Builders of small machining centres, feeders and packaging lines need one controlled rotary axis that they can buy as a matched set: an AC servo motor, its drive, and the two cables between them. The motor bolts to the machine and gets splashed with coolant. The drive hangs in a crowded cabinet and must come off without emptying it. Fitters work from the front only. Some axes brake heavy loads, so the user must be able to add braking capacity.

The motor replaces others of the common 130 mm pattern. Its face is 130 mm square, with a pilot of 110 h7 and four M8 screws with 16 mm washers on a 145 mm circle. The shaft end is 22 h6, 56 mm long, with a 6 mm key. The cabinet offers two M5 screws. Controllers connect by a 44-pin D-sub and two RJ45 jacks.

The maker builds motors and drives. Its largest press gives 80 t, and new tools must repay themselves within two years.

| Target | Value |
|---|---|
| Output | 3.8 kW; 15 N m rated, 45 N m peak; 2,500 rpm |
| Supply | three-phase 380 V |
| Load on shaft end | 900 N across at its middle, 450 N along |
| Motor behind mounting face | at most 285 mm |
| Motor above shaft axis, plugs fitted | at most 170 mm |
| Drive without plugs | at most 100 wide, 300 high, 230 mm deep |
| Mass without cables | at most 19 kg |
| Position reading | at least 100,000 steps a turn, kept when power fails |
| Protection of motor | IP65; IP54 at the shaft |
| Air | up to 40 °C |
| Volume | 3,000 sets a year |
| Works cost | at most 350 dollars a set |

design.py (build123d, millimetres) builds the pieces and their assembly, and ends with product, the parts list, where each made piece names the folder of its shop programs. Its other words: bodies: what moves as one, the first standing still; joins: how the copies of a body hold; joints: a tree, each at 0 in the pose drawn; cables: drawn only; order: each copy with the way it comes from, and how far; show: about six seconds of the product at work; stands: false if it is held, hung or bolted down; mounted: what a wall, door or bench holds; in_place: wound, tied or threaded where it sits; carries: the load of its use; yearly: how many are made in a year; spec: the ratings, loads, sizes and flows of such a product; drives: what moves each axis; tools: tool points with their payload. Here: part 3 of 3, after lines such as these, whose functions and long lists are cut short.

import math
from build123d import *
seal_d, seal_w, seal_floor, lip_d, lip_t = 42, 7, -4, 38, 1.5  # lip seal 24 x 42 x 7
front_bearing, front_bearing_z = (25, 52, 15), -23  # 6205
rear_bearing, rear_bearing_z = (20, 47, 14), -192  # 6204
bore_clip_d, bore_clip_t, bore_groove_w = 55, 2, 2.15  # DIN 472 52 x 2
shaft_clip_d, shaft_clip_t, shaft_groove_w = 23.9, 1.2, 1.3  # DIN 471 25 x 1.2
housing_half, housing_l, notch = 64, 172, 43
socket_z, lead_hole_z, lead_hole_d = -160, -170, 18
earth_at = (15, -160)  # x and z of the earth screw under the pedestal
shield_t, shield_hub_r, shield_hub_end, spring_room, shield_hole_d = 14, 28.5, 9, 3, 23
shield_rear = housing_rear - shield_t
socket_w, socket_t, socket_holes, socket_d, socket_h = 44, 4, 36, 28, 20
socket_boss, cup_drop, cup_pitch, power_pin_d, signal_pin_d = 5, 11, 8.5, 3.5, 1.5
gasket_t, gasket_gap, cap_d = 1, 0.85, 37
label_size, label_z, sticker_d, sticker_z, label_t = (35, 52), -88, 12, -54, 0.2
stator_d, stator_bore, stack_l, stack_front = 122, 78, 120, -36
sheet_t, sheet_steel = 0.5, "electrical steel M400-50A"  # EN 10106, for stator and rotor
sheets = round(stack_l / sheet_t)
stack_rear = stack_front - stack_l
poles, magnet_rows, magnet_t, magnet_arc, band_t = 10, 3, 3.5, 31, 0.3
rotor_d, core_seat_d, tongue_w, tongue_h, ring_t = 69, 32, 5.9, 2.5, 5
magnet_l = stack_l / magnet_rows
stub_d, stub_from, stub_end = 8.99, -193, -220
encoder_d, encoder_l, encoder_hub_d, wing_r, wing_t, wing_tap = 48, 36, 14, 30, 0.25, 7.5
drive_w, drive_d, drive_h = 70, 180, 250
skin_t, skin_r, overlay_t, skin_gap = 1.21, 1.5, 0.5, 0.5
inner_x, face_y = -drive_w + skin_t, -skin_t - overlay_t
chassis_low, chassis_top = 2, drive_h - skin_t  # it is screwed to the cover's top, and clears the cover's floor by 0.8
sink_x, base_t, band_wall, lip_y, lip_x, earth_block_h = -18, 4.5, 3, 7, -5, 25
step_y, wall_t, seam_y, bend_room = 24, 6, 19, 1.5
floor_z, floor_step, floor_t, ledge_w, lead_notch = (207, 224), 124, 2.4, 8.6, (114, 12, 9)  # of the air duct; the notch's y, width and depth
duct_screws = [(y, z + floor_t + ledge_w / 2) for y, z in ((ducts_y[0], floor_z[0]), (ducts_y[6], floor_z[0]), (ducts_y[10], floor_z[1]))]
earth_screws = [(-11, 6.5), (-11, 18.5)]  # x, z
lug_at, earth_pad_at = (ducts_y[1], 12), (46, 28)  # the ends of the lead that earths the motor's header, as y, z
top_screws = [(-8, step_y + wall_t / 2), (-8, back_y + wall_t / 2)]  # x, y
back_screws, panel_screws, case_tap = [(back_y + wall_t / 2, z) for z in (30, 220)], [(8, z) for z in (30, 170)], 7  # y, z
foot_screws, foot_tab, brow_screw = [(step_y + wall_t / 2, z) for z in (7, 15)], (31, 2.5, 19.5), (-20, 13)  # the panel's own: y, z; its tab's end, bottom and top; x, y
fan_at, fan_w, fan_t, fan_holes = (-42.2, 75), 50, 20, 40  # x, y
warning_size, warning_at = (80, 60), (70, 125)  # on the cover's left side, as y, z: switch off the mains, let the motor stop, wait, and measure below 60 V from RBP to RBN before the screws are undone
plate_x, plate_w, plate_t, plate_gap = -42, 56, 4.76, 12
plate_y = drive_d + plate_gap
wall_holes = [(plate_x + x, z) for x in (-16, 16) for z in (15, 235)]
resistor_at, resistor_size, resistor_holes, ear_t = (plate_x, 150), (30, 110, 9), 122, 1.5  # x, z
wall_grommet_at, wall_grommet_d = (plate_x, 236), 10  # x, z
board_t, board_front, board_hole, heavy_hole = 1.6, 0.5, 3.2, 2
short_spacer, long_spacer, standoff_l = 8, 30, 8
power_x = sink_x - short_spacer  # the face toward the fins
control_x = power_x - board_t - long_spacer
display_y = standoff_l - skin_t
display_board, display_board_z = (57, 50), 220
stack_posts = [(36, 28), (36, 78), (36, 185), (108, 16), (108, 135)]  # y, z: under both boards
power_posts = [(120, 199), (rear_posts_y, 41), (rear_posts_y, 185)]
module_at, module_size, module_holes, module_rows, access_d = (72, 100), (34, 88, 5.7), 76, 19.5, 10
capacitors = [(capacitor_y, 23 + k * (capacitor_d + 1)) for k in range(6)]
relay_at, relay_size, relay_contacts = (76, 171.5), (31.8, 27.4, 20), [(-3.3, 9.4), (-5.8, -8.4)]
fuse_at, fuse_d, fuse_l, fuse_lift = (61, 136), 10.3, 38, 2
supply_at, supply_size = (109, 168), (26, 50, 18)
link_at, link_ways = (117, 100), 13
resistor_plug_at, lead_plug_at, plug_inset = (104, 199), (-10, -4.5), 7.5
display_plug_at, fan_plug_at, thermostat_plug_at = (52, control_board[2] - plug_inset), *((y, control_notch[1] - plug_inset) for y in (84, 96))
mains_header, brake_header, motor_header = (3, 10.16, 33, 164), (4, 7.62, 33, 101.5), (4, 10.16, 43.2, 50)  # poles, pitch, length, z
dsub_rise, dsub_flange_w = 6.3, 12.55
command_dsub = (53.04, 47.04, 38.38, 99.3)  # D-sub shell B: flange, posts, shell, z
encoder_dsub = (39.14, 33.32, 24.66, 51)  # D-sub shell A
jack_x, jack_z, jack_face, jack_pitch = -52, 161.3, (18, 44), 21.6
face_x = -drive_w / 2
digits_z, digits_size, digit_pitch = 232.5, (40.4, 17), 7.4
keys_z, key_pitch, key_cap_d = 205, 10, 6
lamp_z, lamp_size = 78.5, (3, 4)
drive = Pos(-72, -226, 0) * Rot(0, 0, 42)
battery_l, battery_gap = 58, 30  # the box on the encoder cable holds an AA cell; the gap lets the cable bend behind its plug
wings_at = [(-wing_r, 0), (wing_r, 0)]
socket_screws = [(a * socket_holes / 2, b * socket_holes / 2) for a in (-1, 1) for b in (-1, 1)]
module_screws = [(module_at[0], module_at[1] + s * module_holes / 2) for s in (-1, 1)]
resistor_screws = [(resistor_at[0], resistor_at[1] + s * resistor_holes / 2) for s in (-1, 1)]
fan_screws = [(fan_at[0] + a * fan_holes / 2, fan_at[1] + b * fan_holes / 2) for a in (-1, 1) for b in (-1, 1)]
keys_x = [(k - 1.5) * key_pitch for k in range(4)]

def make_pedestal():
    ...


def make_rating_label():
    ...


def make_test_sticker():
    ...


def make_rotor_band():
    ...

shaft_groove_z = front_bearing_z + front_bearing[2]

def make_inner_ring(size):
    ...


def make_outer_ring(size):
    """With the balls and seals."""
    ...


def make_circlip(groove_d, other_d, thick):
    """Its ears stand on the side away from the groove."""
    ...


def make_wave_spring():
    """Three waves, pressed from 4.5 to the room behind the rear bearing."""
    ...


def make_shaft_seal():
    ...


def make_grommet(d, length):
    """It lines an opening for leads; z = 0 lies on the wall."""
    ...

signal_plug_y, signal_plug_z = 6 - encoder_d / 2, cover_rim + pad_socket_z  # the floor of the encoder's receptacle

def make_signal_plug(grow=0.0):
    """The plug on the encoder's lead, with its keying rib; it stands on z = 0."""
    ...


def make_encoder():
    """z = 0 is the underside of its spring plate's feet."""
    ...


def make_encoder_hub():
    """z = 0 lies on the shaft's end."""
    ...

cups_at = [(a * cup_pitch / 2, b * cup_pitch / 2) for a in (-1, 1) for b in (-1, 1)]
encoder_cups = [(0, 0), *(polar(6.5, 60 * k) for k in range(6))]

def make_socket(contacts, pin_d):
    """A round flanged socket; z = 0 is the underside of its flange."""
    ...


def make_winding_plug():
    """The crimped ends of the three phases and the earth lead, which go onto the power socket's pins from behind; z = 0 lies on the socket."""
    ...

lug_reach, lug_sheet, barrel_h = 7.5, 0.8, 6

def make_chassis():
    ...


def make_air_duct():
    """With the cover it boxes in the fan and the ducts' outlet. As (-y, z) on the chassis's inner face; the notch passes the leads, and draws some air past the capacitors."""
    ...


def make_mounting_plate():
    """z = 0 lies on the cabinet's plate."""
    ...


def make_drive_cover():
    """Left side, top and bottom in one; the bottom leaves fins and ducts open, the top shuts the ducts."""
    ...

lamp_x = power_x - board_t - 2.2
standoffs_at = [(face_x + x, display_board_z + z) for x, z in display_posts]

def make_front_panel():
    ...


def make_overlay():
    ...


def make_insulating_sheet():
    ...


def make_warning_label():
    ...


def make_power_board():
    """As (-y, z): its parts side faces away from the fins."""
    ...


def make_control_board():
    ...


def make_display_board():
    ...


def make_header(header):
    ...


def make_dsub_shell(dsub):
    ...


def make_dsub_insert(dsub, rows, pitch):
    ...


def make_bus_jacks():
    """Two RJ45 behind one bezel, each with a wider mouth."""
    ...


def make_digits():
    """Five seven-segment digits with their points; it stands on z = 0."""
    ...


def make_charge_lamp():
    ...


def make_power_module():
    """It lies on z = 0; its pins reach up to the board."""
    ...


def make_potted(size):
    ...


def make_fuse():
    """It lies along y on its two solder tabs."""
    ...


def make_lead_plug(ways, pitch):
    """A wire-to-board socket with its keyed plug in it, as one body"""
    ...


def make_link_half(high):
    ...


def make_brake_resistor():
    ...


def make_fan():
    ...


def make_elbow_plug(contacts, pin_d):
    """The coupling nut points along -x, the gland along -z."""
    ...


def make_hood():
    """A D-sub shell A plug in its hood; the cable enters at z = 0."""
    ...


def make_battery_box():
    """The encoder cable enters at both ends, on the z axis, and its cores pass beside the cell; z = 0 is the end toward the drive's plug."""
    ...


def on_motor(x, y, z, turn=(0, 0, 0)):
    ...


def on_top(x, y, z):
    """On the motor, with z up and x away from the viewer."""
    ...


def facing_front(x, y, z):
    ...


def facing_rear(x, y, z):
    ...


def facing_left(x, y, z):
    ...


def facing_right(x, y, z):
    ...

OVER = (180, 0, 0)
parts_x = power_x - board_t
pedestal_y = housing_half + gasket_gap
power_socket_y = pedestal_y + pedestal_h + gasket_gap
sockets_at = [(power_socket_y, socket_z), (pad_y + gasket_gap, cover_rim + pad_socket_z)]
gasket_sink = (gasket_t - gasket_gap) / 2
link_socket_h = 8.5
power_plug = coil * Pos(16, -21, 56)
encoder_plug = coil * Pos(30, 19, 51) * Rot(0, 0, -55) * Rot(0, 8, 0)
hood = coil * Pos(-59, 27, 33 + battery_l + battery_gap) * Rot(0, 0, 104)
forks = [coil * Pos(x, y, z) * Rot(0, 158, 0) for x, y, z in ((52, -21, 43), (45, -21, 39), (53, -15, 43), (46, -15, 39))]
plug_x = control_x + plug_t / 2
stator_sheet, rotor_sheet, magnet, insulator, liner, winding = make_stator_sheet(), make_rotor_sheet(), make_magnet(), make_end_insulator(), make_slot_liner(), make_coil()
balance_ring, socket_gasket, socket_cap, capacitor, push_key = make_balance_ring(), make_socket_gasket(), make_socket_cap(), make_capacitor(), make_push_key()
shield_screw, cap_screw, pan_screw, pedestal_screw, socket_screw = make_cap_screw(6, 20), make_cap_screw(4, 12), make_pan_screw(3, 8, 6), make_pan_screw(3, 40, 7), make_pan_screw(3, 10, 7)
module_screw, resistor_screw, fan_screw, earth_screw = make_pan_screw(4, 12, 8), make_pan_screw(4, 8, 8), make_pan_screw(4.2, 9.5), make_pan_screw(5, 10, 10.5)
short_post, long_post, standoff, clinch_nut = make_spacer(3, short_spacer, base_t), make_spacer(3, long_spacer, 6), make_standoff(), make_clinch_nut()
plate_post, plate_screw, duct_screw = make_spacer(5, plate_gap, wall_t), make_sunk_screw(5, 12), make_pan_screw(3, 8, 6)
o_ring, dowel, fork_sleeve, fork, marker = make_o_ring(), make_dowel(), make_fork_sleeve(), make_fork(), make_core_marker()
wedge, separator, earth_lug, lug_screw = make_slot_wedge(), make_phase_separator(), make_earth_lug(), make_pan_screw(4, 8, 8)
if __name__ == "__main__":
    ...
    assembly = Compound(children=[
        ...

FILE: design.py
        *[on_motor(0, 0, z) * balance_ring for z in (stack_front, stack_rear - ring_t)],  # Balance ring
        *[on_motor(0, 0, stack_rear + k * sheet_t) * rotor_sheet for k in range(sheets)],  # Rotor sheet
        *[on_motor(0, 0, stack_rear + row * magnet_l, (0, 0, 360 / poles * k - magnet_arc / 2)) * magnet for row in range(magnet_rows) for k in range(poles)],  # Magnet
        on_motor(0, 0, stack_rear) * make_rotor_band(),  # Rotor band-1
        on_motor(0, 0, front_bearing_z) * make_inner_ring(front_bearing),  # Front inner ring-1
        on_motor(0, 0, front_bearing_z) * make_outer_ring(front_bearing),  # Front outer ring-1
        on_motor(0, 0, rear_bearing_z) * make_inner_ring(rear_bearing),  # Rear inner ring-1
        on_motor(0, 0, rear_bearing_z) * make_outer_ring(rear_bearing),  # Rear outer ring-1
        on_motor(0, 0, front_bearing_z - bore_clip_t) * make_circlip(bore_clip_d, 46, bore_clip_t),  # Bore circlip-1
        on_motor(0, 0, shaft_groove_z) * make_circlip(shaft_clip_d, 29, shaft_clip_t),  # Shaft circlip-1
        on_motor(0, 0, rear_bearing_z - spring_room) * make_wave_spring(),  # Wave spring-1
        on_motor(0, 0, seal_floor) * make_shaft_seal(),  # Shaft seal-1
        on_motor(0, 0, shield_rear) * make_encoder(),  # Encoder-1
        on_motor(0, 0, stub_end) * make_encoder_hub(),  # Encoder hub-1
        on_motor(0, signal_plug_y, signal_plug_z, (90, 0, 0)) * make_signal_plug(),  # Signal plug-1
        on_motor(0, 0, stub_end - 4, OVER) * cap_screw,  # Cap screw-5
        *[on_motor(x, y, shield_rear - wing_t, OVER) * pan_screw for x, y in wings_at],  # Pan screw
        on_top(earth_at[0], housing_half, earth_at[1]) * Rot(0, 0, -90) * earth_lug,  # Earth lug-1
        on_top(earth_at[0], housing_half + lug_sheet, earth_at[1]) * lug_screw,  # Lug screw-1
        *[on_top(0, y - gasket_gap - gasket_sink, z) * socket_gasket for y, z in [(pedestal_y, socket_z), *sockets_at]],  # Socket gasket
        on_top(0, pedestal_y, socket_z) * make_pedestal(),  # Pedestal-1
        on_top(0, *sockets_at[0]) * make_socket(cups_at, power_pin_d),  # Power socket-1
        on_top(0, power_socket_y - socket_boss, socket_z) * make_winding_plug(),  # Winding plug-1
        on_top(0, *sockets_at[1]) * make_socket(encoder_cups, signal_pin_d),  # Encoder socket-1
        *[on_top(x, sockets_at[0][0] + socket_t, sockets_at[0][1] + z) * pedestal_screw for x, z in socket_screws],  # Pedestal screw
        *[on_top(x, sockets_at[1][0] + socket_t, sockets_at[1][1] + z) * socket_screw for x, z in socket_screws],  # Socket screw
        *[on_top(0, y + socket_t, z) * socket_cap for y, z in sockets_at],  # Socket cap
        on_top(0, housing_half, label_z) * make_rating_label(),  # Rating label-1
        on_top(0, housing_half, sticker_z) * make_test_sticker(),  # Test sticker-1
        drive * make_chassis(),  # Chassis-1
        drive * make_drive_cover(),  # Drive cover-1
        facing_left(-drive_w, *warning_at) * make_warning_label(),  # Warning label-1
        drive * make_front_panel(),  # Front panel-1
        facing_front(0, -skin_t, 0) * make_overlay(),  # Overlay-1
        facing_right(sink_x - overlay_t, 0, 0) * make_insulating_sheet(),  # Insulating sheet-1
        facing_left(sink_x, 0, 0) * make_air_duct(),  # Air duct-1
        *[facing_left(sink_x - floor_t, *at) * duct_screw for at in duct_screws],  # Duct screw
        facing_left(sink_x, *lug_at) * Rot(0, 0, 180) * earth_lug,  # Earth lug-2
        facing_left(sink_x - lug_sheet, *lug_at) * lug_screw,  # Lug screw-2

        facing_rear(wall_grommet_at[0], drive_d, wall_grommet_at[1]) * make_grommet(wall_grommet_d, wall_t),  # Wall grommet-1
        *[facing_rear(x, drive_d, z) * plate_post for x, z in wall_holes],  # Plate spacer
        facing_front(0, plate_y + plate_t, 0) * make_mounting_plate(),  # Mounting plate-1
        *[facing_rear(x, plate_y + plate_t, z) * plate_screw for x, z in wall_holes],  # Plate screw
        facing_front(resistor_at[0], plate_y, resistor_at[1]) * make_brake_resistor(),  # Brake resistor-1
        *[facing_front(x, plate_y - ear_t, z) * resistor_screw for x, z in resistor_screws],  # Resistor screw
        *[facing_left(sink_x, *at) * short_post for at in stack_posts + power_posts],  # Short spacer
        facing_left(power_x, 0, 0) * make_power_board(),  # Power board-1
        facing_left(sink_x, *module_at) * make_power_module(),  # Power module-1
        *[facing_left(sink_x - module_size[2], *at) * module_screw for at in module_screws],  # Module screw
        facing_front(power_x, 0, mains_header[3]) * make_header(mains_header),  # Mains header-1
        facing_front(power_x, 0, brake_header[3]) * make_header(brake_header),  # Brake header-1
        facing_front(power_x, 0, motor_header[3]) * make_header(motor_header),  # Motor header-1
        facing_front(lamp_x, 0, lamp_z) * make_charge_lamp(),  # Charge lamp-1
        *[facing_left(parts_x, *at) * capacitor for at in capacitors],  # Bus capacitor
        facing_left(parts_x, *relay_at) * make_potted(relay_size),  # Precharge relay-1
        facing_left(parts_x, *supply_at) * make_potted(supply_size),  # Supply unit-1
        facing_left(parts_x, *link_at) * make_link_half(long_spacer - link_socket_h),  # Link header-1
        facing_left(parts_x, *fuse_at) * make_fuse(),  # Bus fuse-1
        facing_left(parts_x, *resistor_plug_at) * make_lead_plug(2, 7.92),  # Resistor plug-1
        *[facing_left(parts_x, *at) * long_post for at in stack_posts],  # Long spacer
        *[facing_left(parts_x, *at) * pan_screw for at in power_posts],  # Pan screw
        facing_right(control_x - board_t, 0, 0) * make_control_board(),  # Control board-1
        *[facing_left(control_x - board_t, *at) * pan_screw for at in stack_posts],  # Pan screw
        facing_right(control_x, *link_at) * make_link_half(link_socket_h),  # Link socket-1
        facing_front(jack_x, 0, jack_z) * make_bus_jacks(),  # Bus jacks-1
        facing_front(control_x + dsub_rise, 0, command_dsub[3]) * make_dsub_insert(command_dsub, [(1.98, 15, 0.57), (0, 15, -0.57), (-1.98, 14, 0.57)], 2.29),  # Command socket-1
        facing_front(control_x + dsub_rise, 0, command_dsub[3]) * make_dsub_shell(command_dsub),  # Command shell-1
        facing_front(control_x + dsub_rise, 0, encoder_dsub[3]) * make_dsub_insert(encoder_dsub, [(1.42, 8, 0), (-1.42, 7, 0)], 2.77),  # Feedback socket-1
        facing_front(control_x + dsub_rise, 0, encoder_dsub[3]) * make_dsub_shell(encoder_dsub),  # Feedback shell-1
        drive * Location((plug_x, *display_plug_at), (0, 0, 90)) * make_lead_plug(6, 2.5),  # Display socket-1
        drive * Location((plug_x, *fan_plug_at), (0, 0, 90)) * make_lead_plug(2, 2.5),  # Fan plug-1
        drive * Location((plug_x, *thermostat_plug_at), (0, 0, 90)) * make_lead_plug(3, 2.5),  # Thermostat plug-1
        facing_front(face_x, display_y + board_t, display_board_z) * make_display_board(),  # Display board-1
        facing_rear(face_x + lead_plug_at[0], display_y + board_t, display_board_z + lead_plug_at[1]) * make_lead_plug(6, 2.5),  # Display plug-1
        facing_front(face_x, display_y, digits_z) * make_digits(),  # Digits-1
        *[facing_front(face_x + x, display_y, keys_z) * push_key for x in keys_x],  # Push key
        *[facing_rear(x, -skin_t, z) * standoff for x, z in standoffs_at],  # Standoff
        *[facing_rear(x, display_y + board_t, z) * pan_screw for x, z in standoffs_at],  # Pan screw
        *[facing_right(inner_x + skin_t, *at) * clinch_nut for at in panel_screws],  # Clinch nut
        drive * Location((*brow_screw, chassis_top - skin_t), OVER) * clinch_nut,  # Clinch nut-3
        *[facing_front(x, 0, z) * earth_screw for x, z in earth_screws],  # Earth screw
        drive * Pos(*fan_at, drive_h - skin_t - fan_t) * make_fan(),  # Fan-1
        *[drive * Pos(x, y, drive_h) * fan_screw for x, y in fan_screws],  # Fan screw
        *[facing_left(-drive_w, *at) * pan_screw for at in back_screws + panel_screws],  # Pan screw
        *[drive * Pos(x, y, drive_h) * pan_screw for x, y in (*top_screws, brow_screw)],  # Pan screw
        *[facing_left(sink_x - skin_t, *at) * pan_screw for at in foot_screws],  # Pan screw
        power_plug * make_elbow_plug(cups_at, power_pin_d),  # Power plug-1
        encoder_plug * make_elbow_plug(encoder_cups, signal_pin_d),  # Encoder plug-1
        hood * make_hood(),  # Feedback plug-1
        hood * Pos(0, 0, -battery_gap) * make_battery_box(),  # Battery box-1
        *[place * fork_sleeve for place in forks],  # Fork sleeve
        *[place * fork for place in forks],  # Fork
        *[place * marker for place in forks],  # Core marker
    ])
